**Hand-over after customer visit: electronic throttle body**

The customer builds a 1.6-litre petrol engine for small cars. They need an electronic throttle body: a motor-driven butterfly valve that meters the intake air on command from the engine's control unit. Volume is 200,000 a year.

**Fits to**
- Manifold: three M6 bolts on an 81 mm circle, at 0, 140 and 220 degrees. The manifold carries a 60 x 3 mm O-ring, which needs an unbroken flat face.
- Air hose: 60 mm bore, clamped over at least 17 mm.
- Harness: latched six-way plug for 1.5 x 0.8 mm blades at 4 mm pitch. Two ways drive a reversible motor at 9 to 16 V. Four serve position feedback: 5 V, ground and two signals that must always add up to 5 V.

**Must do**
- Full throttle at 6,000 rpm: mean air speed past the open valve no more than 55 m/s.
- Closed, with 0.9 bar across it: no more than 8 kg of air an hour, and no jamming.
- Idle to wide open in 0.15 s.
- If current fails: go by itself to a fast idle, 4 to 10 degrees above closed. The return torque at the valve's shaft must be at least 0.25 N m from any wider opening.

**Limits**
- Room: 145 x 130 mm in plan, 80 mm above the manifold face, nothing below that face.
- Mass: 0.8 kg.
- Environment: -40 to 140 °C, engine vibration, road spray and washing; IP67 for the electrical and drive spaces.
- Life: ten years in a passenger car.
- Cost to make: 22 euros, motor included.

**Our means**
We have machining, moulding, presswork, welding, casting and an assembly line with leak and electrical test. Regular suppliers cover forgings, extrusions, rubber, springs, sintered parts, circuit boards, magnets, plating, heat treatment, motors and standard parts.

**Design reasoning**

## What the air asks

At 6,000 rpm the engine draws 1.6 l x 3,000/min = 0.08 m³/s. A 52 mm bore with an 8 mm shaft across it leaves about 1,700 mm², so the air passes at 47 m/s. A 48 mm bore leaves 1,430 mm² and gives 56 m/s, which is too fast. A 55 mm bore with the same flare would leave about 1 mm of wall under the hose grooves; 52 mm leaves more than 2.5 mm.

Shut, the plate carries 0.09 N/mm² x 2,124 mm² = 191 N, or about 100 N on the more loaded bearing.

## Turning the plate, and letting it go

The spring must win whenever current fails, so the gears must run backwards freely. I size the return at 0.34 N m near idle and 0.59 N m wide open.

| Choice | Kept | Set aside, and why |
|---|---|---|
| Reduction | two spur stages, 52/12 x 46/12 = 16.6:1 | One stage: 12 x 16.6 = 199 teeth, 100 mm pitch radius at module 1; its sweep does not fit in 80 mm of height. A self-locking worm would hold the plate open without current |
| Motor place | beside the barrel, parallel to the shaft | In line with the shaft: a 60 mm motor makes the unit over 160 mm long, against 130 |
| Fast idle | one spring working both ways | Return spring plus sprung plunger: more pieces to buy and fit, against the 22 euros |
| Angle signal | two printed carbon tracks | Contactless sensor: no wear, but magnet and electronics cost more |
| Cover fixing | six spring clips | Screws: six tapped bosses and six tightening operations |
| Housing | aluminium | Glass-filled plastic grows unevenly along and across its fibres. A difference of 50 millionths per K over 26 mm and 120 K is 0.16 mm, more than the plate's gap |

Holding wide open takes 0.59 / 16.6 = 36 mN m at the motor, before losses. Full travel in 0.15 s is 3.9 motor turns, or 1,570 rpm on average. I take 0.14 N m as the stalled motor's worst, which is 2.3 N m at the shaft and 2,300 / 23 = 100 N on the sector's teeth; their strength at 140 °C has still to be worked out.

## A plate that closes without touching

The plate shuts at 5 degrees from square, and its edge is cut as a cylinder about the bore at that angle. The gap is 0.06 mm all round: π x 52 x 0.06 = 9.8 mm². Choked air at 236 kg/(s m²), with a coefficient of 0.75, gives 6.2 kg/h. The clearance round the shaft in its 8.2 mm passages can add up to 2 x 1.3 mm², or 1.7 kg/h. The plate would wedge 1.3 degrees further on, so a set screw stops the sector first.

Heat eats into that gap. The shaft is located at the gear-side bearing, 43.5 mm from the bore's axis. From 20 to 140 °C, stainless 303 in an aluminium housing shifts the plate 43.5 x 120 x 4.6e-6 = 0.024 mm, and the plastic hub adds about 0.02. That leaves just under 0.02 mm. Carbon steel would shift it 0.05 plus 0.02 and touch. An aluminium plate grows nearly with its bore, 26 x 120 x 2e-6 = 0.006 mm more, so about 0.01 mm remains.

The shaft runs in two sealed ball bearings. A wave washer of about 23 N takes up their play; plain bushes would need running clearance out of the same 0.06 mm. The 8 mm shaft leaves two 3.2 mm cheeks beside its slot, so the M2.5 plate screws hold in 2.6 mm of full thread. A 6 mm shaft would have 2.2 mm cheeks.

## One spring, two directions

The spring's legs straddle a finger on the sector. At fast idle each leg also rests on the housing, so the finger is held between them, 7 degrees above shut. Opening lifts one leg; closing lifts the other.

With 1.7 mm wire on a 24 mm mean diameter and 6.07 turns, the rate is 185 N mm/rad. Wound by 105 degrees it gives 0.34 N m; another 78 degrees gives 0.59. Bending stress is 32 x 590 / (π x 1.7³) = 1,220 MPa. At the same torque, 1.5 mm wire would see 1,780. The wire's grade is still to be chosen, for fatigue and setting at 140 °C.

## Reading the angle

Two brushes on the sector each bridge a resistive track to a collector. The tracks are fed opposite ways round, so the signals add up to 5 V. Each track runs 12 degrees past both stops, so a signal stays between about 0.55 and 4.45 V and a broken wire shows. The fingers run only on carbon, three to a track.

## Keeping water out of a hot box

Air shut in the gear case rises by 413/293 - 1 = 0.4 bar at 140 °C. Ribs stiffen the lid, because it carries the tracks. A 2.6 mm gasket in a 2 mm groove is squeezed by 23% where the rims touch. A lip seal and the bearings' own seals close off the shaft, and a pressed cap covers its free end.

## Pieces and how they are made

At 200,000 a year, dies and moulds pay for themselves.

| Piece | Material | Process, and what it asks |
|---|---|---|
| Housing | aluminium A380 | die-cast with two slides, then machined; draft, cored bosses, 0.5 mm of stock on the end faces |
| Shaft | stainless 303 | turned, milled, ground, deburred; a slot that a saw can reach |
| Throttle plate | aluminium 5052-H32 | blanked, edge milled at the shut angle |
| Sector gear | PA6-GF30 | moulded on the shaft, which has flats and a groove to key it |
| Intermediate gear | PPS-GF40 | moulded; bore drilled out and reamed |
| Pinion | sintered steel | pressed and sintered; one outline throughout |
| Return spring | spring steel | coiled, stress relieved |
| Cover | PBT-GF30 | moulded round the terminals; a slide for the latch pip |
| Six terminals | brass C260, tinned | progressive die |
| Brushes | phosphor bronze, gold on nickel | progressive die, plated |
| Track board | FR4 | etched, carbon printed |
| Gasket | silicone | moulded |
| Clips | stainless spring steel 301 | blanked, formed; bend radius of four thicknesses |
| Spacer, end cap | stainless 304 | blanked; the cap also drawn |

Bought: a 30 W brushed motor with blade sockets, two 688 bearings, an 8 x 12 x 3 lip seal, gear pin, wave washers, push-on clip and screws.

## Building it

1. Press the free-end bearing, the lip seal, the gear-side bearing and the gear pin into the housing, in that order.
2. Drop in the motor's wave washer; fit the motor with its pinion.
3. Wind the spring into place; fit the intermediate gear.
4. Stake the brushes on the sector and push the shaft in. Add preload washer, spacer and clip.
5. Slide in the plate with the shaft wide open. Close it against the bore, which centres it, and tighten its screws.
6. Turn in the stop screw until the plate is free and the shut air is right. Press in the cap.
7. Fit board and gasket to the cover. Its dowels enter at least 2.5 mm before the motor's blades do. Press on the clips and test.

## Against the brief

| Target | Verdict |
|---|---|
| 145 x 130 x 80 mm | met: 129 x 114 x 72 over ribs and latch pip. The lowest clips and the ribs beside them end 0.1 mm above the manifold face; raise the edge of both rims there if tolerances need more |
| 0.8 kg | estimate 0.66; to be weighed |
| Manifold, hose, plug | manifold and hose met: seal land from radius 28.3 to 33.0 mm, spigot 19 mm long. The six blades are 0.76 mm thick for a nominal 0.8; their grip in the plug is to be tested, and shroud and latch checked against its drawing, to be asked of the customer. One bolt boss is 2.5 mm taller, to clear the motor pocket |
| 55 m/s | met: 47 |
| 8 kg/h shut, 0.9 bar, no jamming | not shown: up to 7.9 by calculation, with about 0.01 mm of gap left at 140 °C. Tolerances of bore, plate and passages must first be worked into both; then to be tested, with the slotted shaft's bending |
| 0.15 s | to be tested, also at 9 V |
| Fast idle at 4 to 10 degrees | met: 7 |
| Return torque 0.25 N m | 0.34 to 0.59 from the spring; what friction leaves of it is to be tested |
| Signals add up to 5 V | planned by feeding the tracks opposite ways round; the board's copper is still to be drawn, and accuracy to be tested |
| -40 to 140 °C, vibration, IP67 | to be tested, with high-temperature grades of FR4 and of bearing grease and seals |
| Ten years | to be tested |
| 22 euros | not costed; the single spring and the printed tracks serve it |

Weak spots that stay open:
- At 140 °C the gasket's squeeze may fall to about 5% at the corner by the stop screw. The pressure then is outward, and the squeeze returns on cooling. A clip nearer that corner or a stiffer rim must raise it.
- Gold-plated fingers wear sooner than palladium alloy ones, but cost less. If they don't last ten years on test, the alloy must replace them.
- If the motor goes open-circuit at wide open, the returning plate may strike the shut stop with up to 0.6 J, less what friction takes. The blow on stop and gear teeth must be worked out, and cushioned if too hard; first samples must prove this.
- The clips have no catch on the housing's side, and the board's solder joints have no strain relief. The rim needs a ledge, and the sensor terminals a springy bend.

design.py (build123d, millimetres) builds the pieces and their assembly, and ends with product, the parts list, where each made piece names the folder of its shop programs. Its other words: bodies: what moves as one, the first standing still; joins: how the copies of a body hold; joints: a tree, each at 0 in the pose drawn; flexible: thin and springy; stops: copies that meet at the end of a range; couples: gears, screws, belts and cables; springs: their two ends; order: each copy with the way it comes from, and how far; show: about six seconds of the product at work; stands: false if it is held, hung or bolted down; mounted: what a wall, door or bench holds; set: formed after fitting; window: a spring in windows of both bodies; part_of: the larger machine; yearly: how many are made in a year; spec: the ratings, loads, sizes and flows of such a product; turn: leaves its place by turning. Part 1 of 2:

FILE: design.py
"""Electronic throttle body: a geared DC motor turns a butterfly plate against a two-way spring."""

from functools import cache
from math import acos, asin, atan2, cos, degrees, pi, radians, sin, tan

from build123d import *


# Airway. The bore is the z axis, the manifold face is z = 0, and the shaft lies along y.
HEIGHT, SPIGOT_D, SPIGOT_Z, SPIGOT_EDGE = 63.5, 60, 44.5, 0.4  # for a hose of 60 mm bore
GROOVE_ZS, GROOVE_W, GROOVE_DEPTH = (49.9, 53.7, 57.5), 2, 0.5
MOUTH_D, BORE_D, BORE_TOP = 53.8, 52, 42
OUTLET_D, OUTLET_ZS, LAND_R = 56.6, (16, 20), 33  # a land for the manifold's O-ring 60 x 3; every core lies 0.5 outside it
BARREL_R, SKIRT_R, DECK_Z, DECK_BLEND, EAR_X = 31.3, 35.2, 38, 2.5, 21
BOLT_CIRCLE, BOLT_D, BOSS_R = 81, 6.6, 7.2  # M6 clearance holes, ISO 273
BOLT_ANGLES, BOSS_ZS = (0, 220, 140), (DECK_Z, DECK_Z, 40.5)  # the third boss lifts a flange bolt over the motor pocket
BOLT_SEAT_D, BOLT_SEAT_H = 11.4, 0.3
BOLT_CORE, CORE_Z = [(BOLT_CIRCLE / 2, 0, 4), (35.8, 0, 2.3)], 34  # cores from below
EAR_POCKET = [(32.2, 5, 1), (37.2, 7, 1), (30.4, 12.2, 1)]
EAR_CORE = [(34.1, 5.6, 1), (37.5, 6.7, 1), (32.9, 10.4, 1)]
SIDE_LUG = (27, 29, 8)
LUG_CORE = [(28.8, 28.3, 4.3), (27.1, 25.2, 3.4)]
PAD_W, PAD_H, EDGE_R = 12.4, 7.3, 0.8
TAB, TAB_T, SHELF_Z = ((-27, 27), (-25, 51), (-9.7, 56.3), (-4, 41), (-4, 27)), 3, 17
STOCK, WALL, PARTING_Z, LEAD_IN = 0.5, 2.5, 23, 0.4
SEAM, SCAR_ANGLES, SCAR_H = 0.25, (-55, -37), 1.8  # the step at the die's parting, and the stub of a trimmed overflow
DRAFT, CORE_DRAFT, FINE_DRAFT = 1.2, 2, 0.6

# Shaft and plate
SHAFT_Z, NOSE_D, NOSE_Y, SADDLE_W = 29, 21, -47, 28
SHUT, REST, OPEN = 5, 12, 90  # the plate's angle from square to the bore; it meets the bore 1.3 degrees past SHUT
SHAFT_D, SHAFT_YS, SHAFT_EDGE, PASSAGE_D = 7.99, (-43, 56), 0.6, 8.2  # 8 g6: it slides through both bearings
PLATE_T, PLATE_GAP, PLATE_HOLE, PLATE_SCREW_YS = 1.52, 0.06, 2.9, (-11, 13)  # unequal, so that the bevelled plate fits one way only
SLOT_W, SAW_D, SAW_RUN, SAW_DEPTH = 1.6, 16, 24, 4.3
SPOT_D, SPOT_Z, SCREW_HOLE = 6.35, 2.3, 2.7  # seats of the plate screws
PLATE_SCREW, MOTOR_SCREW, SCREW_L = (2.5, 5, 2.1), (3, 5.6, 2.4), 6  # ISO 7045: thread, head across, head high
FLATS, FLATS_Y, KEY_GROOVE = 6, 47, (6.6, 44.5, 2.5)  # the groove's diameter, start and width; it holds the hub next to its thrust face
SEAL_D, SEAL_W, SEAL_Y, SEAL_GRIP = 12, 3, 35, 0.3  # radial shaft seal 8 x 12 x 3 in a seat 12 H8
BEARING_D, BEARING_W, BEARING_YS, RING_DS = 16, 5, (-39.5, 38.5), (8, 10.6, 11)  # sealed ball bearings 688
SEAT_D, RELIEF_D, RELIEF, SPACER_T, RETAINER_D = 15.985, 12.7, 0.5, 0.91, 13  # seats 16 N7
SHAFT_WAVE, SHAFT_WAVE_GAP = (8.2, 10.6, 0.2, 1), 0.7  # bore, outside, strip, free height: 23 N on the bearings
CAP_D, CAP_H, CAP_T, CAP_R, CAP_DOME, CAP_GRIP = 18, 3.5, 0.46, 1, (10, 0.6), 0.09

# Gear train
MODULE_1, PINION_TEETH, WHEEL_TEETH = 0.8, 12, 52
MODULE_2, IDLER_TEETH, SECTOR_TEETH = 1, 12, 46
SHIFT, BACKLASH, ROOT_R = 0.3, 0.07, 0.35  # in modules, on each gear
IDLER_ANGLE, MOTOR_Z = 167, 27
SECTOR_RANGE = (-2, 10.85)  # the sector's two ends, in teeth counted from the mesh at rest
PINION_YS, WHEEL_YS, SECTOR_YS, IDLER_YS = (44.3, 50.3), (45.6, 49.3), (50, 55.5), (44.5, 56.4)
WEB, DISC_R, HUB_R, END_PLAY = 2.2, 18.5, 6.8, 0.5
PIN_D, PIN_L, PIN_Y, PIN_SEAT_D, PIN_PLAY, PIN_BOSS_R = 4, 22, 37.5, 3.98, 0.03, 4.2  # hardened pin, ISO 8734
STOP_R, STOP_Y, STOP_W = 19.3, 53.5, 7  # the open stop

# The shut stop is a set screw, ISO 4026, through the rim. Its x runs outward along the screw, from the foot of its arm
SET_D, SET_L, SET_ANGLE, SET_ARM, SET_Y, SET_TIP = 4, 16, -15, 20.2, 50.8, 3
SET_BOSS, SET_BOSS_Y, SET_PAD = (4, 19.5, -23.4, -15.5), 47, (0.5, SET_TIP, -22, -16)

# Return spring: its legs straddle a finger of the sector; the front one lies in a pocket of the housing, the back one on a lug
WIRE, COIL_R, COILS, COIL_PITCH, COIL_Y, PRELOAD = 1.7, 12, 6, 2.1, 31.85, 105  # 0.34 N m at rest, 0.59 wide open
LEG_R, LEG_XS, LEG_ANGLES, LEG_ROOM = 2.8, (22.3, 21), (-4, -28), 7.8
FINGER_RS, FINGER_Y, FINGER_TIP, BRACE_Y = (14.8, 17.2), 30.8, 0.7, 45.8
LUG_X, LUG_Y, GUIDE_R, GUIDE_Y = 18.3, 47, 10.1, 45
WELL_R, WELL_FLOOR_R, WELL_BACK, WELL_Y = 13.8, 30.3, 24, 31

# Motor
CAN_D, CAN_Y, BELL_D, BELL_Y, BACK_D, TAIL_D, TAIL_YS = 30.5, -7, 34, 38, 21, 10, (-16, -11)
FLANGE_T, EAR_R, EAR_CIRCLE, EAR_ANGLE, MOTOR_PLAY = 1.5, 3.5, 45, 132, 0.05
SOCKET_R, SOCKET_ANGLE, SOCKET_Y, FUNNEL = 12, 125, 38.5, 0.8
MOTOR_WAVE, WAVE_GAP, WAVE_PRESS = (14.3, 19, 0.2, 2.5), 1.8, 0.2  # 18 N on the motor's back; wave washers are drawn so much into their work
JOURNAL_D, ROTOR_D, ROTOR_FLAT, ROTOR_GRIP = 4, 3.2, 1.1, 0.01
KNURL_D, KNURL_L, KNURL_R, KNURL_ANGLES = 3.27, 5, 0.2, range(75, 300, 30)  # a straight knurl that bites into the pinion's bore
BOSS_YS, TAP_DEPTH, TAP_HOLE = (33.5, 31, 34.8), 5.4, 6.3

# Gear case
CASE_Y, FLOOR_Y, RIM_Y, JOINT_Y, RIM_ZS, FACE_DRAFT = 39.5, 42, 48.3, 54, (1, 64.3), 0.9
SIDE_RIB, SIDE_RIB_H = ((25, 43.7), (29.8, 44), (29.8, 46), (25, 46)), 16.5  # clear of the rim
TOP_RIB = (-34.5, -32, 47.5, 52)
RIM_NOTCH, RIM_NOTCH_Z = ((26.3, 48), (30.2, 48), (27.8, 50.6)), 42.4
GASKET_AT, GASKET_W, GASKET_H, GLAND_W, GLAND_DEPTH = 2.3, 1.4, 2.6, 2.2, 2
GASKET_PIPS, GASKET_PIP_D = 16, 2.4  # they hold the gasket upright in its gland
DOWELS, DOWEL_D, DOWEL_L, COVER_PLAY = ((10, 50), (-73, 7.5)), 3, 8, 0.3  # holes 3 H7; the dowels enter before the motor's blades
DOWEL_RIBS, CRUSH, CRUSH_L = ((27, 117, 207, 297), (117, 297)), 0.09, 3  # crush ribs; the far dowel lets the cover grow with heat

# Cover, connector and clips
FLANGE_Y = 57.5
LID_YS = (59.5, 61.7)
LID_RIB_XS, LID_RIB_W, LID_RIB_Y, LID_RIB_R = range(-64, 17, 16), 1.6, 67, 0.5  # ribs on the lid's back keep the tracks on the wipers
GATE, GATE_D = (LID_RIB_XS[1], SHAFT_Z), 3.6  # the sprue stands on a crossing of the ribs
SHROUD, SHROUD_W, SHROUD_H, SHROUD_RS, SHROUD_WALL = (-57.7, 63.4), 31, 14, (2.5, 5), 1.3
SHROUD_YS, HOOD_Y, PIP_Y, PIP_W, NOTCH_W = (33, 62.3), 37.5, 43.5, 3.5, 9.5
BLADE_W, BLADE_T, BLADE_PITCH, BLADE_Y, BLADE_R, BLADE_TIP, PEDESTAL_Y = 1.5, 0.76, 4, 41, 0.8, 0.4, 51  # 1.5 x 0.8 mm automotive blades, from 0.76 strip
LEAD_Y, SENSOR_END, JOG_RISE = 60.9, (44.2, 57), 2.6  # a lead's inner end is given by its z and y
TOWER, TOWER_Y = (-2.3, 2.3, -1.9, 1.9, 1), 44.5  # round each of the motor's blades
CLIP_W, CLIP_T, CLIP_R, CLIP_SPAN, CLIP_LIFT = 14.5, 0.38, 1.52, 9.3, 0.5  # bends of four thicknesses
CLIP_NOTCH, CLIP_RIB_W, CLIP_PLAY = 1.7, 1.3, 0.2  # a hole in each bend, and a rib of the cover each side
CLIP_BENDS, CLIP_LEG, CLIP_BEAD = (110, 45), 0.5, 0.3
CLIP_GRIP, CLIP_FREE = 0.3, 3.5  # drawn so much into the rims, and bent so many degrees further: 75 N a clip
CLIPS = [(-24.3, RIM_ZS[1], 90), (1.8, RIM_ZS[1], 90), (31.4, 34.5, DRAFT), (-23, RIM_ZS[0], 270), (-57, RIM_ZS[0], 270), (-79.5, 31, 180)]

# Angle sensor
BOARD_T, TRACK_RS, PIN_HOLE = 1, (8.5, 12.5), 1.9
CARBON_W, CARBON_T, TRACK_MARGINS, TRACK_OHMS = 2.6, 0.015, (4, 12), 2000  # collector and resistive track run so many degrees past the stops
WIPER_T, WIPER_W, WIPER_PITCH, WIPER_R, WIPER_BENDS, WIPER_TIP = 0.15, 0.45, 0.7, 0.5, (22, 60), 0.8
WIPER_BASE, WIPER_CORNER, WIPER_ROOT, WIPER_FREE, WIPER_ANGLES, WIPER_HOLES = (4.5, 7.4), 0.6, 0.5, 7, (128, 308), 3.4
WIPER_PEG, BOARD_PEG, PEG_PLAY = (1.5, 2.5, 0.5), (2.5, 4, 0.7), 0.1  # stud, head across, head high
BOARD_PEGS = ((0, SHAFT_Z), (-34, 49))


def polar(r, angle, about=(0, 0)):
    return about[0] + r * cos(radians(angle)), about[1] + r * sin(radians(angle))


SHAFT = (0, SHAFT_Z)
IDLER = polar(MODULE_2 * (IDLER_TEETH + SECTOR_TEETH) / 2, IDLER_ANGLE, SHAFT)
MOTOR_GAP = MODULE_1 * (PINION_TEETH + WHEEL_TEETH) / 2
MOTOR = (IDLER[0] - (MOTOR_GAP**2 - (IDLER[1] - MOTOR_Z) ** 2) ** 0.5, MOTOR_Z)
MOTOR_ANGLE = degrees(atan2(IDLER[1] - MOTOR[1], IDLER[0] - MOTOR[0]))
RATIO = WHEEL_TEETH / PINION_TEETH * SECTOR_TEETH / IDLER_TEETH
MOTOR_SCREWS = [polar(way * EAR_CIRCLE / 2, EAR_ANGLE, MOTOR) for way in (1, -1)]
SOCKETS = [polar(way * SOCKET_R, SOCKET_ANGLE, MOTOR) for way in (-1, 1)]
BOLTS = [polar(BOLT_CIRCLE / 2, angle) for angle in BOLT_ANGLES]
SECTOR_ENDS = [IDLER_ANGLE + k * 360 / SECTOR_TEETH for k in SECTOR_RANGE]
TURNS = COILS + (LEG_ANGLES[0] - LEG_ANGLES[1]) / 360
LEG_SIDE, LEG_YS = LEG_R - WIRE / 2, (COIL_Y, COIL_Y + TURNS * COIL_PITCH)
HUB_Y = BEARING_YS[1] + BEARING_W
BOARD_Y = LID_YS[0] - BOARD_T
WIPER_RS = [r + k * WIPER_PITCH for r in TRACK_RS for k in (-1, 0, 1)]
BLADE_XS = [SHROUD[0] + (k - 2.5) * BLADE_PITCH for k in range(6)]  # motor -, motor +, ground, 5 V, signals 1 and 2

# Fitted bores that have a lead-in: diameter, place, and the y of the mouth
GEAR_MOUTHS = [(SEAT_D, SHAFT, GUIDE_Y), (SEAL_D, SHAFT, BEARING_YS[1]), (BELL_D, MOTOR, FLOOR_Y),
               (PIN_SEAT_D, IDLER, IDLER_YS[0] - END_PLAY / 2), (DOWEL_D, DOWELS[0], STOP_Y), (DOWEL_D, DOWELS[1], JOINT_Y)]
NOSE_MOUTHS = [(CAP_D, SHAFT, NOSE_Y), (SEAT_D, SHAFT, NOSE_Y + CAP_H)]

# Outlines as circles for belt(). The gear case's opening runs round the sector, the wheel and the motor.
OPENING = [(-1, 31.5, 25.5), (-15, 61.5, -6), (*IDLER, 22.1), (-52.5, 58, -9), (*MOTOR_SCREWS[0], 4.4), (-54, MOTOR_Z, 18.9),
           (*MOTOR_SCREWS[1], 4.4), (-23, -31.8, -40), (-4, 22, 16.6), (3, 21, 14.2), (7, MOTOR_Z, 17.6)]
RIM = [(3.3, RIM_ZS[1] - 28, 28), (-34.5, RIM_ZS[1] - 1, 1), (-36.8, 62.4, -1.2), (-52.2, 57.6, -4.4), (*MOTOR_SCREWS[0], 9), (-76.2, 38.5, 3),
       (-76.5, MOTOR_Z, 3), (-72, RIM_ZS[0] + 6, 6), (-4, RIM_ZS[0] + 21, 21), (3, 21, 18.7), (7, MOTOR_Z, 22.3), (28.5, MOTOR_Z, 3)]
BOARD = [(*SHAFT, 17), (-34, 49, 4), (-49, 57, -9.5), (-60, 44.2, 3.2), (-21, 37, -4)]


def level(z):
    return Plane.XY.offset(z)


def across(y, at=(0, 0)):
    """The plane square to the shaft at y: its x and y are the product's x and z, and its normal is -y."""
    return Plane((at[0], y, at[1]), x_dir=(1, 0, 0), z_dir=(0, -1, 0))


def along(at=(0, 0)):
    """For turned(): an axis parallel to the shaft, on which height is y."""
    return Plane((at[0], 0, at[1]), x_dir=(0, 0, -1), z_dir=(0, 1, 0))


def swung(angle, face):
    """A face of the gear case, turned about the shaft."""
    return face.rotate(Axis.Z, angle).translate(SHAFT)


def set_plane(x):
    """Square to the set screw; its normal points outward."""
    (px, pz), (ux, uz) = polar(x, SET_ANGLE, polar(SET_ARM, SET_ANGLE - 90, SHAFT)), polar(1, SET_ANGLE)
    return Plane((px, SET_Y, pz), x_dir=(0, 1, 0), z_dir=(ux, 0, uz))


def slope(depth, angle=DRAFT):
    return abs(depth) * tan(radians(angle))


def disc(r, at=(0, 0)):
    return Face(Wire.make_circle(r)).translate(at)


def polygon(*points):
    return Face(Wire.make_polygon(points))


def oblong(x0, x1, y0, y1):
    return polygon((x0, y0), (x1, y0), (x1, y1), (x0, y1))


def belt(circles, grow=0):
    """The face inside a belt laid anticlockwise round circles (x, y, r); it is hollow where r is negative."""
    wheels, runs = [(Vector(x, y), r + grow) for x, y, r in circles], []
    for (a, p), (b, q) in zip(wheels, wheels[1:] + wheels[:1]):
        out = (b - a).normalized().rotate(Axis.Z, -degrees(acos((p - q) / (b - a).length)))
        runs.append((a + out * p, b + out * q))
    pairs = zip(runs, runs[1:] + runs[:1])
    return Face(Wire([e for (a, b), (c, _) in pairs for e in (Edge.make_line(a, b), Edge.make_tangent_arc(b, b - a, c))]))


def rounded(x0, x1, y0, y1, r):
    return [(x1 - r, y1 - r, r), (x0 + r, y1 - r, r), (x0 + r, y0 + r, r), (x1 - r, y0 + r, r)]


def pie(r, start, end):
    a, b, c = (polar(r, angle) for angle in (start, (start + end) / 2, end))
    return Face(Wire([Edge.make_line((0, 0), a), Edge.make_three_point_arc(a, b, c), Edge.make_line(c, (0, 0))]))


def gear(module, teeth, shift, tooth_at):
    """An involute gear of 20 degrees, with one tooth at the given angle."""
    pitch = module * teeth / 2
    base, tip, root = pitch * cos(radians(20)), pitch + module * (1 + shift), pitch - module * (1.25 - shift)
    involute = lambda r: tan(acos(base / r)) - acos(base / r)
    half = lambda r: degrees((pi / 2 + 2 * shift * tan(radians(20)) - BACKLASH) / teeth + involute(pitch) - involute(max(r, base)))
    radii, edges = [root + (tip - root) * k / 6 for k in range(7)], []
    for k in range(teeth):
        mid = tooth_at + k * 360 / teeth
        up, down = ([Vector(polar(r, mid + side * half(r))) for r in radii[::-side]] for side in (-1, 1))
        edges += [Edge.make_spline(up), Edge.make_line(up[-1], down[0]), Edge.make_spline(down),
                  Edge.make_line(down[-1], polar(root, mid + 360 / teeth - half(root)))]
    sharp = Face(Wire(edges))
    return sharp.fillet_2d(ROOT_R * module, [corner for corner in sharp.vertices() if Vector(corner).length < radii[1]])


def strip(t, path):
    """A bent strip from the side. Its middle starts at the origin along x, through lengths and bends (angle, inner radius)."""
    with BuildSketch() as side:
        with BuildLine():
            at, way = Vector(), Vector(1, 0)
            for step in path:
                leg = JernArc(at, way, step[1] + t / 2, step[0]) if isinstance(step, tuple) else Line(at, at + way * step)
                at, way = leg @ 1, leg % 1
        trace(line_width=t)
    return side.face()


def feature(solid, mode):
    return solid if mode == Mode.PRIVATE else add(solid, mode=mode)


def pad(face, plane, depth, draft=0, mode=Mode.ADD):
    """Extrudes the face from the plane, either way, narrowing by the draft."""
    face = face if face.normal_at().Z > 0 else -face
    solid = Solid.extrude_taper(face, (0, 0, abs(depth)), draft) if draft else Solid.extrude(face, (0, 0, abs(depth)))
    return feature(plane * (solid if depth > 0 else solid.mirror(Plane.XY)), mode)


def slab(face, y0, y1, draft=0, mode=Mode.ADD):
    """Extrudes a face of the gear case along the shaft, from y0 to y1."""
    return pad(face, across(y0), y0 - y1, draft, mode)


def spun(points, plane=Plane.XY, mode=Mode.ADD):
    """Revolves a closed outline of points (radius, height) about the plane's normal."""
    return feature(plane * Solid.revolve(Plane.XZ * polygon(*points), 360, Axis.Z), mode)


def turned(profile, plane=Plane.XY, mode=Mode.ADD):
    """The same for a solid body: both ends of the profile run to the axis."""
    return spun([(0, profile[0][1]), *profile, (0, profile[-1][1])], plane, mode)


def ring(inner, outer, h0, h1, plane=Plane.XY, mode=Mode.ADD):
    return spun([(inner / 2, h0), (outer / 2, h0), (outer / 2, h1), (inner / 2, h1)], plane, mode)


def drilled(d, at, y):
    """A blind hole in the gear case, down to y, with the drill's point."""
    return spun([(0, JOINT_Y), (d / 2, JOINT_Y), (d / 2, y), (0, y - slope(d / 2, 20))], along(at), Mode.SUBTRACT)


def lead_in(d, at, y, way=1):
    """Chamfers the mouth at y of a bore that opens that way along the shaft."""
    return turned([(d / 2 - 0.1, y - way * (LEAD_IN + 0.1)), (d / 2 + LEAD_IN, y)], along(at), Mode.SUBTRACT)


def peg(sizes, plane, grip, staked):
    """A stud through a piece of the given thickness, with its head or with the same plastic still standing."""
    d, head_d, head_h = sizes
    pad(disc(d / 2), plane, grip if staked else grip + head_h * (head_d / d) ** 2)
    if staked:
        pad(disc(head_d / 2), plane.offset(grip), head_h)


# ---------------------------------------------------------------- housing

def case_block(outline, y0, y1, edge):
    """A slice of the gear case; its front face is drafted both ways from the motor's level, and its edge is round."""
    with BuildPart() as block:
        slab(outline, y1, y0 - 1)
        with BuildSketch(Plane.YZ):
            with BuildLine():
                crown = CenterArc((y0 + 100, MOTOR_Z), 100, 180 - FACE_DRAFT, 2 * FACE_DRAFT)
                top, bottom = crown @ 0 - (crown % 0) * 45, crown @ 1 + (crown % 1) * 45
                Polyline(crown @ 1, bottom, (70, bottom.Y), (70, top.Y), top, crown @ 0)
            make_face()
        extrude(amount=100, both=True, mode=Mode.INTERSECT)
        fillet(block.edges().filter_by(lambda e: e.bounding_box().max.Y < y0 + 1 and e.bounding_box().size.X < 90), edge)
    return block.part


def skirt_outline(grow=0):
    ear, front, back = [(*bolt, BOSS_R) for bolt in BOLTS]
    skirt, land = (0, 0, SKIRT_R), (0, 0, LAND_R + SEAM)  # behind the bosses it is no wider than the land
    cove = lambda angle, r, on: (*polar(on[2] + r + 0.2, angle), -r)
    return belt([ear, land, cove(125, 3, land), back, cove(155, 3, land), land, cove(205, 3, land), front, cove(235, 3, skirt),
                 skirt, cove(-32, 10, skirt)], grow)


def saddle_zone():
    """Where the die parts at the shaft's level."""
    with BuildPart() as zone:
        half = SADDLE_W / 2 + slope(SHAFT_Z - 5, 3)
        pad(oblong(-half, half, -100, -BORE_D / 2), level(5), SHAFT_Z - 5, 3)
    return zone.part

def barrel():
    """The air tube with its skirt, bolt bosses and shaft boss."""
    nose = [(NOSE_D / 2, NOSE_Y - STOCK), (NOSE_D / 2 + slope(27, CORE_DRAFT), -20)]
    with BuildPart() as tube:
        turned([(BARREL_R + 0.5, 3), (SPIGOT_D / 2 + 0.3, HEIGHT + STOCK)])
        turned(nose, along(SHAFT))
        fillet(tube.edges().filter_by(GeomType.BSPLINE), 2.5)
        pad(oblong(-50, 50, -50, 50), level(PARTING_Z), 50, mode=Mode.INTERSECT)
        pad(oblong(-SADDLE_W / 2, SADDLE_W / 2, -60, -SKIRT_R + 3), level(0), SHAFT_Z, mode=Mode.SUBTRACT)
    with BuildPart() as saddle:  # the skirt rises to the shaft's level round the boss
        turned([(SKIRT_R + SEAM - slope(PARTING_Z), 0), (SKIRT_R + SEAM + slope(PARTING_Z), 2 * PARTING_Z)])
        turned(nose, along(SHAFT))
        fillet(saddle.edges().filter_by(GeomType.BSPLINE), 2)
        add(saddle_zone(), mode=Mode.INTERSECT)
    with BuildPart() as ear:
        pad(skirt_outline(), level(PARTING_Z), DECK_Z - PARTING_Z, DRAFT)
        fillet(ear.edges().group_by(Axis.Z)[-1], EDGE_R)
        with BuildSketch(Plane.XZ):  # blend from the deck to the tube
            with Locations((BARREL_R - 0.5 + DECK_BLEND, DECK_Z + DECK_BLEND)):
                Rectangle(DECK_BLEND + 1, DECK_BLEND, align=Align.MAX)
                Circle(DECK_BLEND, mode=Mode.SUBTRACT)
        revolve(axis=Axis.Z)
        pad(oblong(EAR_X, 60, -40, 40), level(PARTING_Z), 20, DRAFT, Mode.INTERSECT)
    with BuildPart() as part:
        pad(skirt_outline(SEAM), level(PARTING_Z), -PARTING_Z - STOCK, DRAFT)
        add([tube.part, saddle.part, ear.part])
        for angle, top in zip(BOLT_ANGLES[1:], BOSS_ZS[1:]):
            with BuildPart() as boss:
                outline = belt([(BOLT_CIRCLE / 2, 0, BOSS_R), (32.6, 5.6, -2), (29, 0, 3.6), (32.6, -5.6, -2)])
                pad(outline.rotate(Axis.Z, angle), level(PARTING_Z), top - PARTING_Z, 1.5 * DRAFT)
                fillet(boss.edges().group_by(Axis.Z)[-1], EDGE_R)
            add(boss.part)
        for bolt, top in zip(BOLTS, BOSS_ZS):
            pad(disc(BOLT_SEAT_D / 2, bolt), level(top), BOLT_SEAT_H, 10)
        pad(pie(SKIRT_R + 3 * SEAM, *SCAR_ANGLES), level(PARTING_Z), -SCAR_H, CORE_DRAFT)
        pad(oblong(-PAD_W / 2, PAD_W / 2, -BARREL_R - 0.5, -28), level(DECK_Z - 2), PAD_H, DRAFT)  # pad over the shaft boss
    return part.part


def gear_case():
    """The outside of the gear case and the motor pocket, and the webs that tie them to the barrel."""
    pocket_r, left, front = CAN_D / 2 + WALL + 0.6, MOTOR[0] - TAB_T / 2, TAB[0][0]
    with BuildPart() as pocket:
        turned([(4, TAIL_YS[0] - 4), (pocket_r, CAN_Y - 2.5), (pocket_r + 1.2, FLOOR_Y)], along(MOTOR))
        fillet(pocket.edges().filter_by(GeomType.CIRCLE).sort_by(Axis.Y)[:2], 3)
    with BuildPart() as lug:
        pad(belt([SIDE_LUG, (30.3, 39.3, -2.5), (25.5, 41.5, 2), (5, 39.5, 2), (5, 24, 2), (19, 20.5, 7.9)]), level(PARTING_Z), DECK_Z - PARTING_Z, DRAFT)
        fillet(lug.edges().group_by(Axis.Z)[-1], EDGE_R)
        blend = oblong(-DECK_BLEND, 0.5, -0.5, DECK_BLEND) - disc(DECK_BLEND + 0.1, (-DECK_BLEND, DECK_BLEND + 0.1))  # up to the gear case
        pad(blend.translate((CASE_Y + 0.2, DECK_Z - 0.05)), Plane.YZ.offset(8), 15)
    with BuildPart() as tab:
        pad(polygon(*TAB), Plane.YZ.offset(MOTOR[0] - TAB_T), 2 * TAB_T)
        pad(oblong(left, left + TAB_T, -40, 10), level(MOTOR_Z), 32, FACE_DRAFT, Mode.INTERSECT)
    with BuildPart() as part:
        add([case_block(belt(OPENING, WALL), CASE_Y, RIM_Y + 2, 3), case_block(belt(RIM), RIM_Y, JOINT_Y + STOCK, 0.6), pocket.part, lug.part, tab.part])
        add(case_block(swung(SET_ANGLE, belt(rounded(*SET_BOSS, 0.8))), SET_BOSS_Y, JOINT_Y + STOCK, 0.6))  # for the set screw
        pad(polygon((left, front), (-31, front), (-12, 0), (-12, 41), (left, 41)), level(MOTOR_Z), PARTING_Z - MOTOR_Z, DRAFT)  # web
        pad(oblong(left, -33, front, front + 3), level(MOTOR_Z), SHELF_Z - MOTOR_Z, DRAFT)  # shelf under the tab
        slab(belt([(*SHAFT, WELL_R + 1.6), (-0.2, MOTOR_Z, WELL_R + 1.5)]), WELL_BACK, FLOOR_Y)  # round the spring
        slab(belt([(0, 26, 11), (-1.8, 19.8, 11.5), (3, 26, 18.2), (21, 30, 5)]), WELL_BACK, FLOOR_Y)  # round the finger
        for (x, z), y in zip([*MOTOR_SCREWS, IDLER], BOSS_YS):  # bosses behind the motor's screws and the gear pin
            way = 1 if z > MOTOR_Z else -1
            with BuildPart() as post:
                pad(oblong(x - 4, x + 4, y, FLOOR_Y - 0.5), level(MOTOR_Z), z + 4 * way - MOTOR_Z, DRAFT)
                fillet(post.edges().group_by(Axis.Z)[-1 if way > 0 else 0].sort_by(Axis.Y)[:3], 2)
            add(post.part)
        pad(polygon(*SIDE_RIB), level(MOTOR_Z), SIDE_RIB_H, FACE_DRAFT)  # rib beside the side clip
        pad(oblong(*TOP_RIB), level(55), RIM_ZS[1] - 55 + 0.8, DRAFT)  # rib beside the first clip
        pad(polygon(*RIM_NOTCH), level(RIM_ZS[1]), RIM_NOTCH_Z - RIM_ZS[1], FINE_DRAFT, Mode.SUBTRACT)  # notch over the side clip
    return part.part


@cache
def case_room():
    # the inside of the gear case as cast
    top, back, seat, deep = JOINT_Y + STOCK, TAIL_YS[1] - WAVE_GAP, BEARING_YS[1] + STOCK, WELL_BACK + 3
    tail, recess, seal = TAIL_D / 2, MOTOR_WAVE[1] / 2, SEAL_D / 2
    with BuildPart() as well:  # its floor follows the barrel, and the spring's front leg lies on a ledge
        slab(disc(WELL_R, SHAFT), FLOOR_Y, deep, DRAFT)
        slab(pie(FINGER_RS[1] + 0.9, LEG_ANGLES[1] + REST - OPEN - 12, LEG_ANGLES[0] + REST - SHUT + 12).translate(SHAFT), FLOOR_Y, deep, DRAFT)
        pocket = oblong(10, LEG_XS[0] + 0.9, LEG_SIDE - slope(FLOOR_Y - COIL_Y, CORE_DRAFT), LEG_ROOM)
        slab(swung(LEG_ANGLES[0], pocket), FLOOR_Y, WELL_Y, CORE_DRAFT)
        pad(disc(WELL_FLOOR_R), level(0), HEIGHT, mode=Mode.SUBTRACT)
    with BuildPart() as guide:  # it runs past the spring's last coil
        slab(disc(GUIDE_R + slope(GUIDE_Y - deep), SHAFT), deep, GUIDE_Y, DRAFT)
        fillet(guide.edges().group_by(Axis.Y)[-1], 0.5)
    with BuildPart() as room:
        slab(belt(OPENING), top, FLOOR_Y, CORE_DRAFT)
        turned([(tail - 0.3, TAIL_YS[0] - 1.5), (tail - 0.15, back - 0.7), (tail + 0.5, back), (recess + 0.2, back), (recess + 0.4, TAIL_YS[1] - 0.7),
                (BACK_D / 2 + 0.5, TAIL_YS[1] - 0.7), (CAN_D / 2 + 0.3, CAN_Y - 0.7), (BELL_D / 2 - 0.3, FLOOR_Y)], along(MOTOR))
        add(well.part)
        add(guide.part, mode=Mode.SUBTRACT)
        lug = belt(rounded(LUG_X, 27, -LEG_SIDE, LEG_SIDE, 0.4), slope(LEG_YS[1] - FLOOR_Y))
        slab(swung(LEG_ANGLES[1], lug), FLOOR_Y, LUG_Y, DRAFT, Mode.SUBTRACT)
        slab(disc(PIN_BOSS_R, IDLER), FLOOR_Y, IDLER_YS[0] - END_PLAY / 2, CORE_DRAFT, Mode.SUBTRACT)
        stop = belt(rounded(STOP_R, 32, -STOP_W, 0, 0.6), slope(SECTOR_YS[0] - FLOOR_Y))  # it also takes a dowel of the cover
        slab(swung(SECTOR_ENDS[0] + REST - OPEN, stop), FLOOR_Y, STOP_Y, DRAFT, Mode.SUBTRACT)
        turned([(3.3, BORE_D / 2 + 2), (3.7, SEAL_Y + STOCK), (seal - 0.6, SEAL_Y + STOCK), (seal - 0.4, seat), (BEARING_D / 2 - 0.6, seat),
                (BEARING_D / 2 - 0.3, GUIDE_Y)], along(SHAFT))
    return room.part


@cache
def nose_room():
    # the inside of the shaft boss as cast
    seat = BEARING_YS[0] + BEARING_W - STOCK
    with BuildPart() as room:
        turned([(4.8, -BORE_D / 2 - 3), (5, seat), (BEARING_D / 2 - 0.7, seat), (BEARING_D / 2 - 0.25, NOSE_Y - STOCK)], along(SHAFT))
    return room.part


def lug_room():
    # the side lug is cored from below
    return pad(belt(LUG_CORE), level(-STOCK), CORE_Z + STOCK, DRAFT, Mode.PRIVATE)


@cache
def housing_casting():
    mouth, bore, outlet = MOUTH_D / 2, BORE_D / 2, OUTLET_D / 2
    with BuildPart() as part:
        add([barrel(), gear_case()])  # they meet mostly without blends
        turned([(outlet, -STOCK), (outlet - slope(OUTLET_ZS[0]), OUTLET_ZS[0]), (bore - 0.5, OUTLET_ZS[1]), (bore - 0.6, PARTING_Z),
                (bore - 0.25, BORE_TOP - 0.3), (bore + 0.4, BORE_TOP + 0.4), (mouth, HEIGHT + STOCK)], mode=Mode.SUBTRACT)
        for bolt, angle, top in zip(BOLTS, BOLT_ANGLES, BOSS_ZS):
            pad(belt(BOLT_CORE).rotate(Axis.Z, angle), level(-STOCK), PARTING_Z + STOCK, DRAFT, Mode.SUBTRACT)
            pad(disc(BOLT_D / 2 - 0.3, bolt), level(top + BOLT_SEAT_H), PARTING_Z - top - BOLT_SEAT_H, CORE_DRAFT, Mode.SUBTRACT)
        for way in (1, -1):
            pocket, core = (belt([(x, way * y, r) for x, y, r in corners][::way]) for corners in (EAR_POCKET, EAR_CORE))
            pad(pocket, level(DECK_Z + DECK_BLEND), PARTING_Z + 1 - DECK_Z - DECK_BLEND, CORE_DRAFT, Mode.SUBTRACT)
            pad(core, level(-STOCK), PARTING_Z - 2, DRAFT, Mode.SUBTRACT)
        add([case_room(), nose_room(), lug_room()], mode=Mode.SUBTRACT)
    return part.part


@cache
def make_housing():
    cut, r = Mode.SUBTRACT, SPIGOT_D / 2
    with BuildPart() as part:
        add(housing_casting())
        pad(disc(55), level(0), -1, mode=cut)
        spun([(0, HEIGHT), (r - SPIGOT_EDGE, HEIGHT), (r, HEIGHT - SPIGOT_EDGE), (r, SPIGOT_Z), (r + 3, SPIGOT_Z), (r + 3, HEIGHT + 1), (0, HEIGHT + 1)], mode=cut)
        for z in GROOVE_ZS:
            ring(SPIGOT_D - 2 * GROOVE_DEPTH, SPIGOT_D + 1, z, z + GROOVE_W, mode=cut)
        pad(disc(BORE_D / 2), level(0), HEIGHT, mode=cut)
        for bolt in BOLTS:
            pad(disc(BOLT_D / 2, bolt), level(0), SPIGOT_Z, mode=cut)
        slab(oblong(-90, 40, -5, 70), JOINT_Y, JOINT_Y + 1, mode=cut)
        slab(disc(NOSE_D, SHAFT), NOSE_Y, NOSE_Y - 1, mode=cut)
        front, back = BEARING_YS[0] + BEARING_W, BEARING_YS[1]
        turned([(CAP_D / 2, NOSE_Y), (CAP_D / 2, NOSE_Y + CAP_H), (SEAT_D / 2, NOSE_Y + CAP_H), (SEAT_D / 2, front), (RELIEF_D / 2, front),
                (RELIEF_D / 2, front + RELIEF), (PASSAGE_D / 2, front + RELIEF), (PASSAGE_D / 2, SEAL_Y), (SEAL_D / 2, SEAL_Y),
                (SEAL_D / 2, back), (SEAT_D / 2, back), (SEAT_D / 2, GUIDE_Y)], along(SHAFT), cut)
        slab(disc(BELL_D / 2, MOTOR), BELL_Y - 0.5, FLOOR_Y, mode=cut)
        slab(disc(TAIL_D / 2, MOTOR), TAIL_YS[0] - 0.7, TAIL_YS[1], mode=cut)
        drilled(PIN_SEAT_D, IDLER, PIN_Y - 0.6)
        for at in MOTOR_SCREWS:
            slab(disc(MOTOR_SCREW[0] / 2, at), FLOOR_Y - TAP_DEPTH, FLOOR_Y, mode=cut)
            drilled(2.5, at, FLOOR_Y - TAP_HOLE)
        for at in DOWELS:
            slab(disc(DOWEL_D / 2, at), JOINT_Y - DOWEL_L - 0.5, JOINT_Y, mode=cut)
            drilled(2.5, at, JOINT_Y - DOWEL_L - 1.1)
        pad(disc(SET_D / 2), set_plane(SET_TIP + 1), SET_L + 2, mode=cut)
        for mouth in GEAR_MOUTHS:
            lead_in(*mouth)
        for mouth in NOSE_MOUTHS:
            lead_in(*mouth, -1)
    return part.part


# ---------------------------------------------------------------- shaft and plate

@cache
def make_shaft():
    r, (front, back), cut = SHAFT_D / 2, SHAFT_YS, Mode.SUBTRACT
    with BuildPart() as part:
        turned([(r - SHAFT_EDGE, front), (r, front + SHAFT_EDGE), (r, back - SHAFT_EDGE), (r - SHAFT_EDGE, back)], along())
        ring(KEY_GROOVE[0], SHAFT_D + 1, KEY_GROOVE[1], KEY_GROOVE[1] + KEY_GROOVE[2], along(), cut)
        for way in (1, -1):
            x = way * (r + SAW_D / 2 - SAW_DEPTH)
            pad(belt([(x, -SAW_RUN, SAW_D / 2), (x, SAW_RUN, SAW_D / 2)]), level(-SLOT_W / 2), SLOT_W, mode=cut)
            slab(oblong(way * FLATS / 2, way * SHAFT_D, -r, r), FLATS_Y, back, mode=cut)
        for y in PLATE_SCREW_YS:
            turned([(PLATE_SCREW[0] / 2, -r), (PLATE_SCREW[0] / 2, 0), (SCREW_HOLE / 2, 0), (SCREW_HOLE / 2, SPOT_Z), (SPOT_D / 2, SPOT_Z),
                    (SPOT_D / 2, r)], Plane((0, y, 0)), cut)
    return part.part


def make_plate():
    """Its edge is a cylinder about the bore when the plate is shut."""
    with BuildPart() as part:
        Cylinder(BORE_D / 2 - PLATE_GAP, BORE_D, rotation=(0, -SHUT, 0))
        Box(2 * BORE_D, 2 * BORE_D, PLATE_T, mode=Mode.INTERSECT)
        with Locations([(0, y) for y in PLATE_SCREW_YS]):
            Hole(PLATE_HOLE / 2)
    return part.part


def make_spacer():
    with BuildPart() as part:
        ring(PASSAGE_D, RING_DS[1], 0, SPACER_T)
    return part.part


def cap_face(inside):
    """The cup's outer or inner surface as a solid, open end up, with a low dome in its floor."""
    t, dome_r, rise = CAP_T * inside, CAP_DOME[0] / 2 + 0.12 * inside, CAP_DOME[1]
    r = (CAP_D + CAP_GRIP) / 2 - t
    with BuildPart() as part:
        turned([(dome_r, rise + t), (dome_r + 2 * rise, t), (r, t), (r, CAP_H)])
        fillet(part.edges().filter_by(GeomType.CIRCLE).group_by(Axis.Z)[0].sort_by(SortBy.RADIUS)[-1], CAP_R + CAP_T - t)
    return part.part


def make_end_cap():
    with BuildPart() as part:
        add(cap_face(False))
        add(cap_face(True), mode=Mode.SUBTRACT)
    return part.part


# ---------------------------------------------------------------- gears and spring

def rotor_section(grow=0):
    flatted = disc(ROTOR_D / 2 + grow).split(Plane.YZ.offset(ROTOR_FLAT + grow), Keep.BOTTOM)
    return flatted.fillet_2d(0.5 + grow, flatted.vertices())


def make_pinion():
    with BuildPart() as part:
        pad(gear(MODULE_1, PINION_TEETH, SHIFT, 0), Plane.XY, PINION_YS[1] - PINION_YS[0])
        pad(rotor_section(-ROTOR_GRIP / 2), Plane.XY, PINION_YS[1] - PINION_YS[0], mode=Mode.SUBTRACT)
    return part.part


def make_intermediate_gear():
    rim = MODULE_1 * (WHEEL_TEETH / 2 - 1.25 - SHIFT) - WEB
    with BuildPart() as part:
        slab(gear(MODULE_1, WHEEL_TEETH, -SHIFT, MOTOR_ANGLE + 180 + 180 / WHEEL_TEETH), *WHEEL_YS)
        slab(disc(rim), WHEEL_YS[0], WHEEL_YS[1] - WEB, CORE_DRAFT, Mode.SUBTRACT)
        slab(disc(PIN_BOSS_R + 0.5), WHEEL_YS[1] - WEB, IDLER_YS[0], CORE_DRAFT)
        slab(gear(MODULE_2, IDLER_TEETH, SHIFT, IDLER_ANGLE + 180), WHEEL_YS[1], IDLER_YS[1] - 0.4)
        slab(disc(PIN_BOSS_R), WHEEL_YS[1], IDLER_YS[1])
        slab(disc((PIN_D + PIN_PLAY) / 2), *IDLER_YS, mode=Mode.SUBTRACT)  # parallel, reamed
    return part.part


def wiper_place(angle):
    """On the sector's back: the wiper's y points outward at that angle, and its z at the board."""
    return Pos(0, SECTOR_YS[1], 0) * Rot(0, -angle, 0) * Rot(-90, 0, 0) * Rot(0, 0, -90)


def between_legs(r0, r1, inset=0):
    """The face between the spring's legs, from radius r0 to r1, with stock for the draft down to each."""
    def corner(r, k):
        side = LEG_SIDE - inset - 0.5 + slope(SECTOR_YS[1] - WEB - LEG_YS[k], FINE_DRAFT)
        return *polar(r + 0.01, LEG_ANGLES[k] + (1, -1)[k] * degrees(asin(side / r))), 0.5
    return belt([corner(r1 - 0.5, 1), (0, 0, r1), corner(r1 - 0.5, 0), corner(r0 + 0.5, 0), corner(r0 + 0.5, 1)])

@cache
def make_sector_gear(staked=True):
    (front, back), (start, end) = SECTOR_YS, SECTOR_ENDS
    web, rim = back - WEB, MODULE_2 * (SECTOR_TEETH / 2 - 1.25 - SHIFT) - WEB
    with BuildPart() as part:
        slab(gear(MODULE_2, SECTOR_TEETH, -SHIFT, IDLER_ANGLE + 180 / SECTOR_TEETH), front, back)
        slab(pie(30, start, end), front, back, mode=Mode.INTERSECT)  # its first flank meets the open stop
        slab(pie(30, end - 6, end) - disc(MODULE_2 * SECTOR_TEETH / 2), front, back, mode=Mode.SUBTRACT)  # the last tooth's idle tip is left off, to clear the wall
        slab(pie(rim, start + 7, end - 7), front, web, CORE_DRAFT, Mode.SUBTRACT)
        slab(oblong(*SET_PAD).rotate(Axis.Z, SET_ANGLE + SHUT - REST), front, back)  # pad for the set screw
        slab(disc(DISC_R), web, back)
        slab(between_legs(HUB_R - 1, FINGER_RS[0] + 1), web, BRACE_Y, FINE_DRAFT)  # a box braces the finger and keeps the spring down
        slab(between_legs(*FINGER_RS), web, FINGER_Y, FINE_DRAFT)
        for angle, side in zip(LEG_ANGLES, (1, -1)):  # its tip leads in between the legs
            bevel = polygon((FINGER_Y - 1, side * (LEG_SIDE - FINGER_TIP - 1)), (FINGER_Y + FINGER_TIP + 1, side * (LEG_SIDE + 1)), (FINGER_Y - 1, side * (LEG_SIDE + 1)))
            pad(bevel, Plane.YZ.rotated((0, -angle, 0)), DISC_R, mode=Mode.SUBTRACT)
        slab(between_legs(HUB_R + 0.5, FINGER_RS[0] - 1, WEB), BRACE_Y, web, DRAFT, Mode.SUBTRACT)
        turned([(RING_DS[1] / 2 - 0.1, HUB_Y), (RING_DS[1] / 2, HUB_Y + 0.8), (HUB_R - 0.2, HUB_Y + 0.8), (HUB_R, web)], along())
        for angle in WIPER_ANGLES:
            for hole in wiper_holes():
                peg(WIPER_PEG, Plane(wiper_place(angle) * Pos(hole)), WIPER_T, staked)
        add(make_shaft().rotate(Axis.Y, REST), mode=Mode.SUBTRACT)
    return part.part


def spring_path():
    coil = Pos(0, COIL_Y, 0) * Rot(0, -LEG_ANGLES[0], 0) * Rot(-90, 0, 0) * Edge.make_helix(COIL_PITCH, TURNS * COIL_PITCH, COIL_R)
    legs = []
    for at, way, angle, reach in zip((coil @ 0, coil @ 1), (-(coil % 0), coil % 1), LEG_ANGLES, LEG_XS):
        out = Vector(1, 0, 0).rotate(Axis.Y, -angle)
        knee = at + (way + out) * LEG_R
        legs.append([Edge.make_tangent_arc(at, way, knee), Edge.make_line(knee, knee + out * (reach - COIL_R - LEG_R))])
    return legs[0][::-1] + [coil.trim(k / COILS, (k + 1) / COILS) for k in range(COILS)] + legs[1]


def leg_tip(k):
    x, z = polar(LEG_R, LEG_ANGLES[k] + (90, -90)[k], polar(LEG_XS[k], LEG_ANGLES[k], SHAFT))
    return [x, LEG_YS[k], z]


def make_return_spring():
    path = spring_path()
    with BuildPart() as part:
        sweep(Plane(path[0] @ 1, z_dir=path[0] % 1) * disc(WIRE / 2), Wire(path))
    return part.part


# ---------------------------------------------------------------- cover, contacts and clips

def shroud_outline(grow=0):
    top, bottom = (rounded(-SHROUD_W / 2, SHROUD_W / 2, -SHROUD_H / 2, SHROUD_H / 2, r) for r in SHROUD_RS)
    return belt(top[:2] + bottom[2:], grow).translate(SHROUD)


def clip_place(x, z, angle):
    """On the rim's edge, midway between the clip's jaws: z points outward and y along the shaft."""
    jaw = RIM_Y + slope(z - 2.7 * sin(radians(angle)) - MOTOR_Z, FACE_DRAFT)
    return Pos(x, jaw + CLIP_SPAN / 2, z) * Rot(0, 90 - angle, 0)


def terminal_path(end):
    """The blade, the run down inside the lid, and the pin into the gear case."""
    knee = BLADE_R + BLADE_T / 2
    return [LEAD_Y - BLADE_Y - knee, (-90, BLADE_R), SHROUD[1] - end[0] - 2 * knee, (-90, BLADE_R), LEAD_Y - end[1] - knee]


def terminal(end, jog=0):
    """Above its pin the run slants aside by the jog, at 45 degrees."""
    w, step = BLADE_W / 2, end[0] + JOG_RISE - SHROUD[1]
    edge = lambda side: [(side, w), (side, step + jog + slope(w, 22.5) * side / w), (jog + side, step + slope(w, 22.5) * side / w), (jog + side, -SHROUD[1])]
    with BuildPart() as part:
        pad(strip(BLADE_T, terminal_path(end)), Plane.YZ.offset(-w), BLADE_W + jog)
        if jog:
            slab(polygon(*edge(-w), *edge(w)[::-1]), -10, 30, mode=Mode.INTERSECT)
        tips = [e for e in part.edges().filter_by(Axis.Z) if abs(e.length - BLADE_T) < 0.01]
        chamfer(tips, BLADE_TIP)
    return part.part


def motor_lead(k):
    """The inner end and the jog of the lead from blade k to its socket."""
    return (SOCKETS[k][1], SOCKET_Y), SOCKETS[k][0] - BLADE_XS[k]


def make_long_motor_terminal():
    return terminal(*motor_lead(0))


def make_motor_terminal():
    return terminal(*motor_lead(1))


def make_sensor_terminal():
    return terminal(SENSOR_END)


def terminals():
    """All six, as they lie in the cover."""
    kinds = [make_long_motor_terminal(), make_motor_terminal()] + [make_sensor_terminal()] * 4
    return [Pos(x, BLADE_Y, SHROUD[1]) * kind for x, kind in zip(BLADE_XS, kinds)]


@cache
def make_cover(staked=True):
    (x, z), top, cut = SHROUD, SHROUD[1] + SHROUD_H / 2, Mode.SUBTRACT
    with BuildPart() as grid:
        w = LID_RIB_W / 2
        for face in [disc(GATE_D / 2, GATE), oblong(-90, 40, SHAFT_Z - w, SHAFT_Z + w), *(oblong(at - w, at + w, *RIM_ZS) for at in LID_RIB_XS)]:
            slab(face, LID_YS[0], LID_RIB_Y, 1)
        slab(belt(OPENING, -0.6), LID_YS[0], LID_RIB_Y, 5, Mode.INTERSECT)
    with BuildPart() as lid:
        slab(belt(OPENING, 2), FLANGE_Y, LID_YS[1], 3)
        fillet(lid.edges().group_by(Axis.Y)[-1], 2)
        slab(belt(rounded(BLADE_XS[0] - 2.8, SOCKETS[0][0] + 2.8, SOCKETS[0][1] - 2.5, z, 4)), FLANGE_Y, SHROUD_YS[1], 3)  # over the leads
        plain = lid.part
        add(grid.part)
        fillet(new_edges(plain, grid.part, combined=lid.part), LID_RIB_R)
    with BuildPart() as shroud:
        slab(shroud_outline(), FLANGE_Y, SHROUD_YS[1], 1)
        fillet(shroud.edges().group_by(Axis.Y)[-1], 1.5)
        slab(shroud_outline(), FLANGE_Y, SHROUD_YS[0], FINE_DRAFT)
        slab(oblong(x - SHROUD_W, x + SHROUD_W, z, top + 1), HOOD_Y, SHROUD_YS[0], mode=cut)  # the lower half leads the plug in
        pad(polygon((PIP_Y, top - 0.5), (PIP_Y + 1.6, top + 1.3), (PIP_Y + 3.4, top + 1.3), (PIP_Y + 3.5, top - 0.5)), Plane.YZ.offset(x - PIP_W / 2), PIP_W)
        pad(polygon((HOOD_Y, top - 0.9), (HOOD_Y + 2.5, top), (HOOD_Y, top)), Plane.YZ.offset(x - NOTCH_W / 2), NOTCH_W, mode=cut)
    with BuildPart() as part:
        slab(belt(RIM), FLANGE_Y, JOINT_Y, 1)
        slab(oblong(x + SHROUD_W / 2 - 4, -33, 55, RIM_ZS[1] - 0.2), FLANGE_Y, JOINT_Y, 1)  # web to the shroud
        add([lid.part, shroud.part])
        for clip in CLIPS:
            place = clip_place(*clip)
            face, back = JOINT_Y - place.position.Y, CLIP_SPAN / 2
            seat = polygon((face + 1, -0.2), (back - 0.6, -0.3), (back + CLIP_BEAD, -1.1), (back + CLIP_BEAD, -1.3), (back, -1.9), (back, -3.6),
                           (face + 1, -3.8))
            pad(seat, Plane(place * Plane.YZ.location).offset(-CLIP_W / 2), CLIP_W)  # with a bead for the clip's jaw
            peak, high = FLANGE_Y - place.position.Y, min(1.5, clip[1] - 0.1)
            rib = polygon((face, -1), (face, -0.1), (peak, high), (back + 0.8, high - 0.2), (back + 0.8, -3), (peak - 1, -3.2))
            for side in (-CLIP_W / 2 - CLIP_PLAY - CLIP_RIB_W, CLIP_W / 2 + CLIP_PLAY):
                pad(rib, Plane(place * Plane.YZ.location).offset(side), CLIP_RIB_W)
        slab(belt(OPENING), JOINT_Y, LID_YS[0], CORE_DRAFT, cut)
        slab(belt(OPENING, GASKET_AT + GLAND_W / 2) - belt(OPENING, GASKET_AT - GLAND_W / 2), JOINT_Y, JOINT_Y + GLAND_DEPTH, mode=cut)
        slab(shroud_outline(-SHROUD_WALL - 0.15), SHROUD_YS[0], LID_YS[0], FINE_DRAFT, cut)
        slab(belt(rounded(BLADE_XS[0] - 2.2, BLADE_XS[-1] + 2.2, z - 1.7, z + 1.7, 1)), LID_YS[0], PEDESTAL_Y, 1)
        slab(disc(PIN_BOSS_R, IDLER), LID_YS[0], IDLER_YS[1] + END_PLAY / 2, CORE_DRAFT)
        slab(disc((PIN_D + COVER_PLAY) / 2, IDLER), IDLER_YS[1], LID_YS[0] + 0.3, mode=cut)
        for at in SOCKETS:
            slab(belt(rounded(*TOWER)).translate(at), LID_YS[0], TOWER_Y, 1)
        slab(disc(DOWEL_D / 2 + 0.7, DOWELS[0]), LID_YS[0], JOINT_Y, CORE_DRAFT)
        for at, ribs in zip(DOWELS, DOWEL_RIBS):
            r, tip = DOWEL_D / 2 - 0.25, JOINT_Y - DOWEL_L
            turned([(r - 0.6, tip), (r - 0.1, tip + 0.8), (r, JOINT_Y)], along(at))
            for angle in ribs:
                turned([(0.15, JOINT_Y - CRUSH_L - 1.5), (0.6, JOINT_Y - CRUSH_L), (0.6, JOINT_Y)], along(polar((DOWEL_D + CRUSH) / 2 - 0.6, angle, at)))
        for at in BOARD_PEGS:
            peg(BOARD_PEG, across(LID_YS[0], at), BOARD_T, staked)
        add(terminals(), mode=cut)
    return part.part


def make_gasket():
    """Silicone of 40 Shore A, drawn free; the clips squeeze it by 23%."""
    with BuildPart() as part:
        pad(belt(OPENING, GASKET_AT + GASKET_W / 2) - belt(OPENING, GASKET_AT - GASKET_W / 2), Plane.XY, GASKET_H)
        fillet(part.edges().group_by(Axis.Z)[0] + part.edges().group_by(Axis.Z)[-1], 0.5)
        middle = belt(OPENING, GASKET_AT).outer_wire()
        with Locations([middle @ (k / GASKET_PIPS) + (0, 0, GLAND_DEPTH / 2 + 0.1) for k in range(GASKET_PIPS)]):
            Cylinder(GASKET_PIP_D / 2, 1)
    return part.part


def clip_path():
    """From the middle of the clip's back to one lip."""
    (bend, flare), r = CLIP_BENDS, CLIP_R + CLIP_T / 2
    lean = radians(bend - 90)
    waist = r * cos(lean) - CLIP_LEG * sin(lean) - r * (1 - cos(lean)) - CLIP_T / 2
    return [(CLIP_SPAN - CLIP_GRIP) / 2 - waist, (-bend, CLIP_R), CLIP_LEG, (flare, CLIP_R), CLIP_LEG]


def make_clip():
    with BuildPart() as part:
        pad(strip(CLIP_T, clip_path()), Plane.YZ.offset(-CLIP_W / 2), CLIP_W)
        r = CLIP_R + CLIP_T / 2
        pad(disc(CLIP_NOTCH / 2), Plane((0, clip_path()[0], -r), z_dir=(0, *polar(1, 90 - CLIP_BENDS[0] / 2))), 2 * r, mode=Mode.SUBTRACT)
        mirror(about=Plane.XZ)
    return part.part


# ---------------------------------------------------------------- angle sensor

def wiper_path():
    """From the base's edge, up to the board and over."""
    (rise, over), r = WIPER_BENDS, WIPER_R + WIPER_T / 2
    arm = (BOARD_Y - SECTOR_YS[1] - WIPER_T - 2 * r * (1 - cos(radians(rise)))) / sin(radians(rise))
    return [WIPER_ROOT, (rise, WIPER_R), arm, (-over, WIPER_R), WIPER_TIP]


def wiper_edge():
    """Where the base ends, so that the fingers touch the board at x = 0."""
    rise = radians(WIPER_BENDS[0])
    return -WIPER_ROOT - wiper_path()[2] * cos(rise) - (2 * WIPER_R + WIPER_T) * sin(rise)


def wiper_holes():
    return [(wiper_edge() - WIPER_BASE[0] / 2, sum(TRACK_RS) / 2 + side * WIPER_HOLES / 2) for side in (-1, 1)]


def make_wiper():
    """A brush that bridges a resistive track to its collector, with three fingers on each."""
    edge, middle = wiper_edge(), sum(TRACK_RS) / 2
    with BuildPart() as part:
        pad(oblong(edge - WIPER_BASE[0], edge, middle - WIPER_BASE[1] / 2, middle + WIPER_BASE[1] / 2), Plane.XY, WIPER_T)
        chamfer(part.edges().filter_by(Axis.Z), WIPER_CORNER)
        for r in WIPER_RS:
            pad(strip(WIPER_T, wiper_path()), Plane((edge, r + WIPER_W / 2, WIPER_T / 2), (1, 0, 0), (0, -1, 0)), WIPER_W)
        with Locations(wiper_holes()):
            Hole((WIPER_PEG[0] + PEG_PLAY) / 2)
    return part.part


def track_arcs(angle):
    """The collector and the resistive track of the wiper at that angle, each by three points from the shut end."""
    return [[polar(r, angle + REST - plate, SHAFT) for plate in (SHUT - margin, (SHUT + OPEN) / 2, OPEN + margin)]
            for r, margin in zip(TRACK_RS, TRACK_MARGINS)]


def make_track_board():
    with BuildPart() as part:
        pad(belt(BOARD), Plane.XY, BOARD_T)
        with BuildSketch(level(BOARD_T)):  # the printed carbon, on which alone the wipers run
            for angle in WIPER_ANGLES:
                for points in track_arcs(angle):
                    SlotArc(Edge.make_three_point_arc(*points), CARBON_W)
        extrude(amount=CARBON_T)
        with Locations(list(BOARD_PEGS)):
            Hole((BOARD_PEG[0] + PEG_PLAY) / 2)
        with Locations([(x, SENSOR_END[0]) for x in BLADE_XS[2:]]):
            Hole(PIN_HOLE / 2)
    return part.part
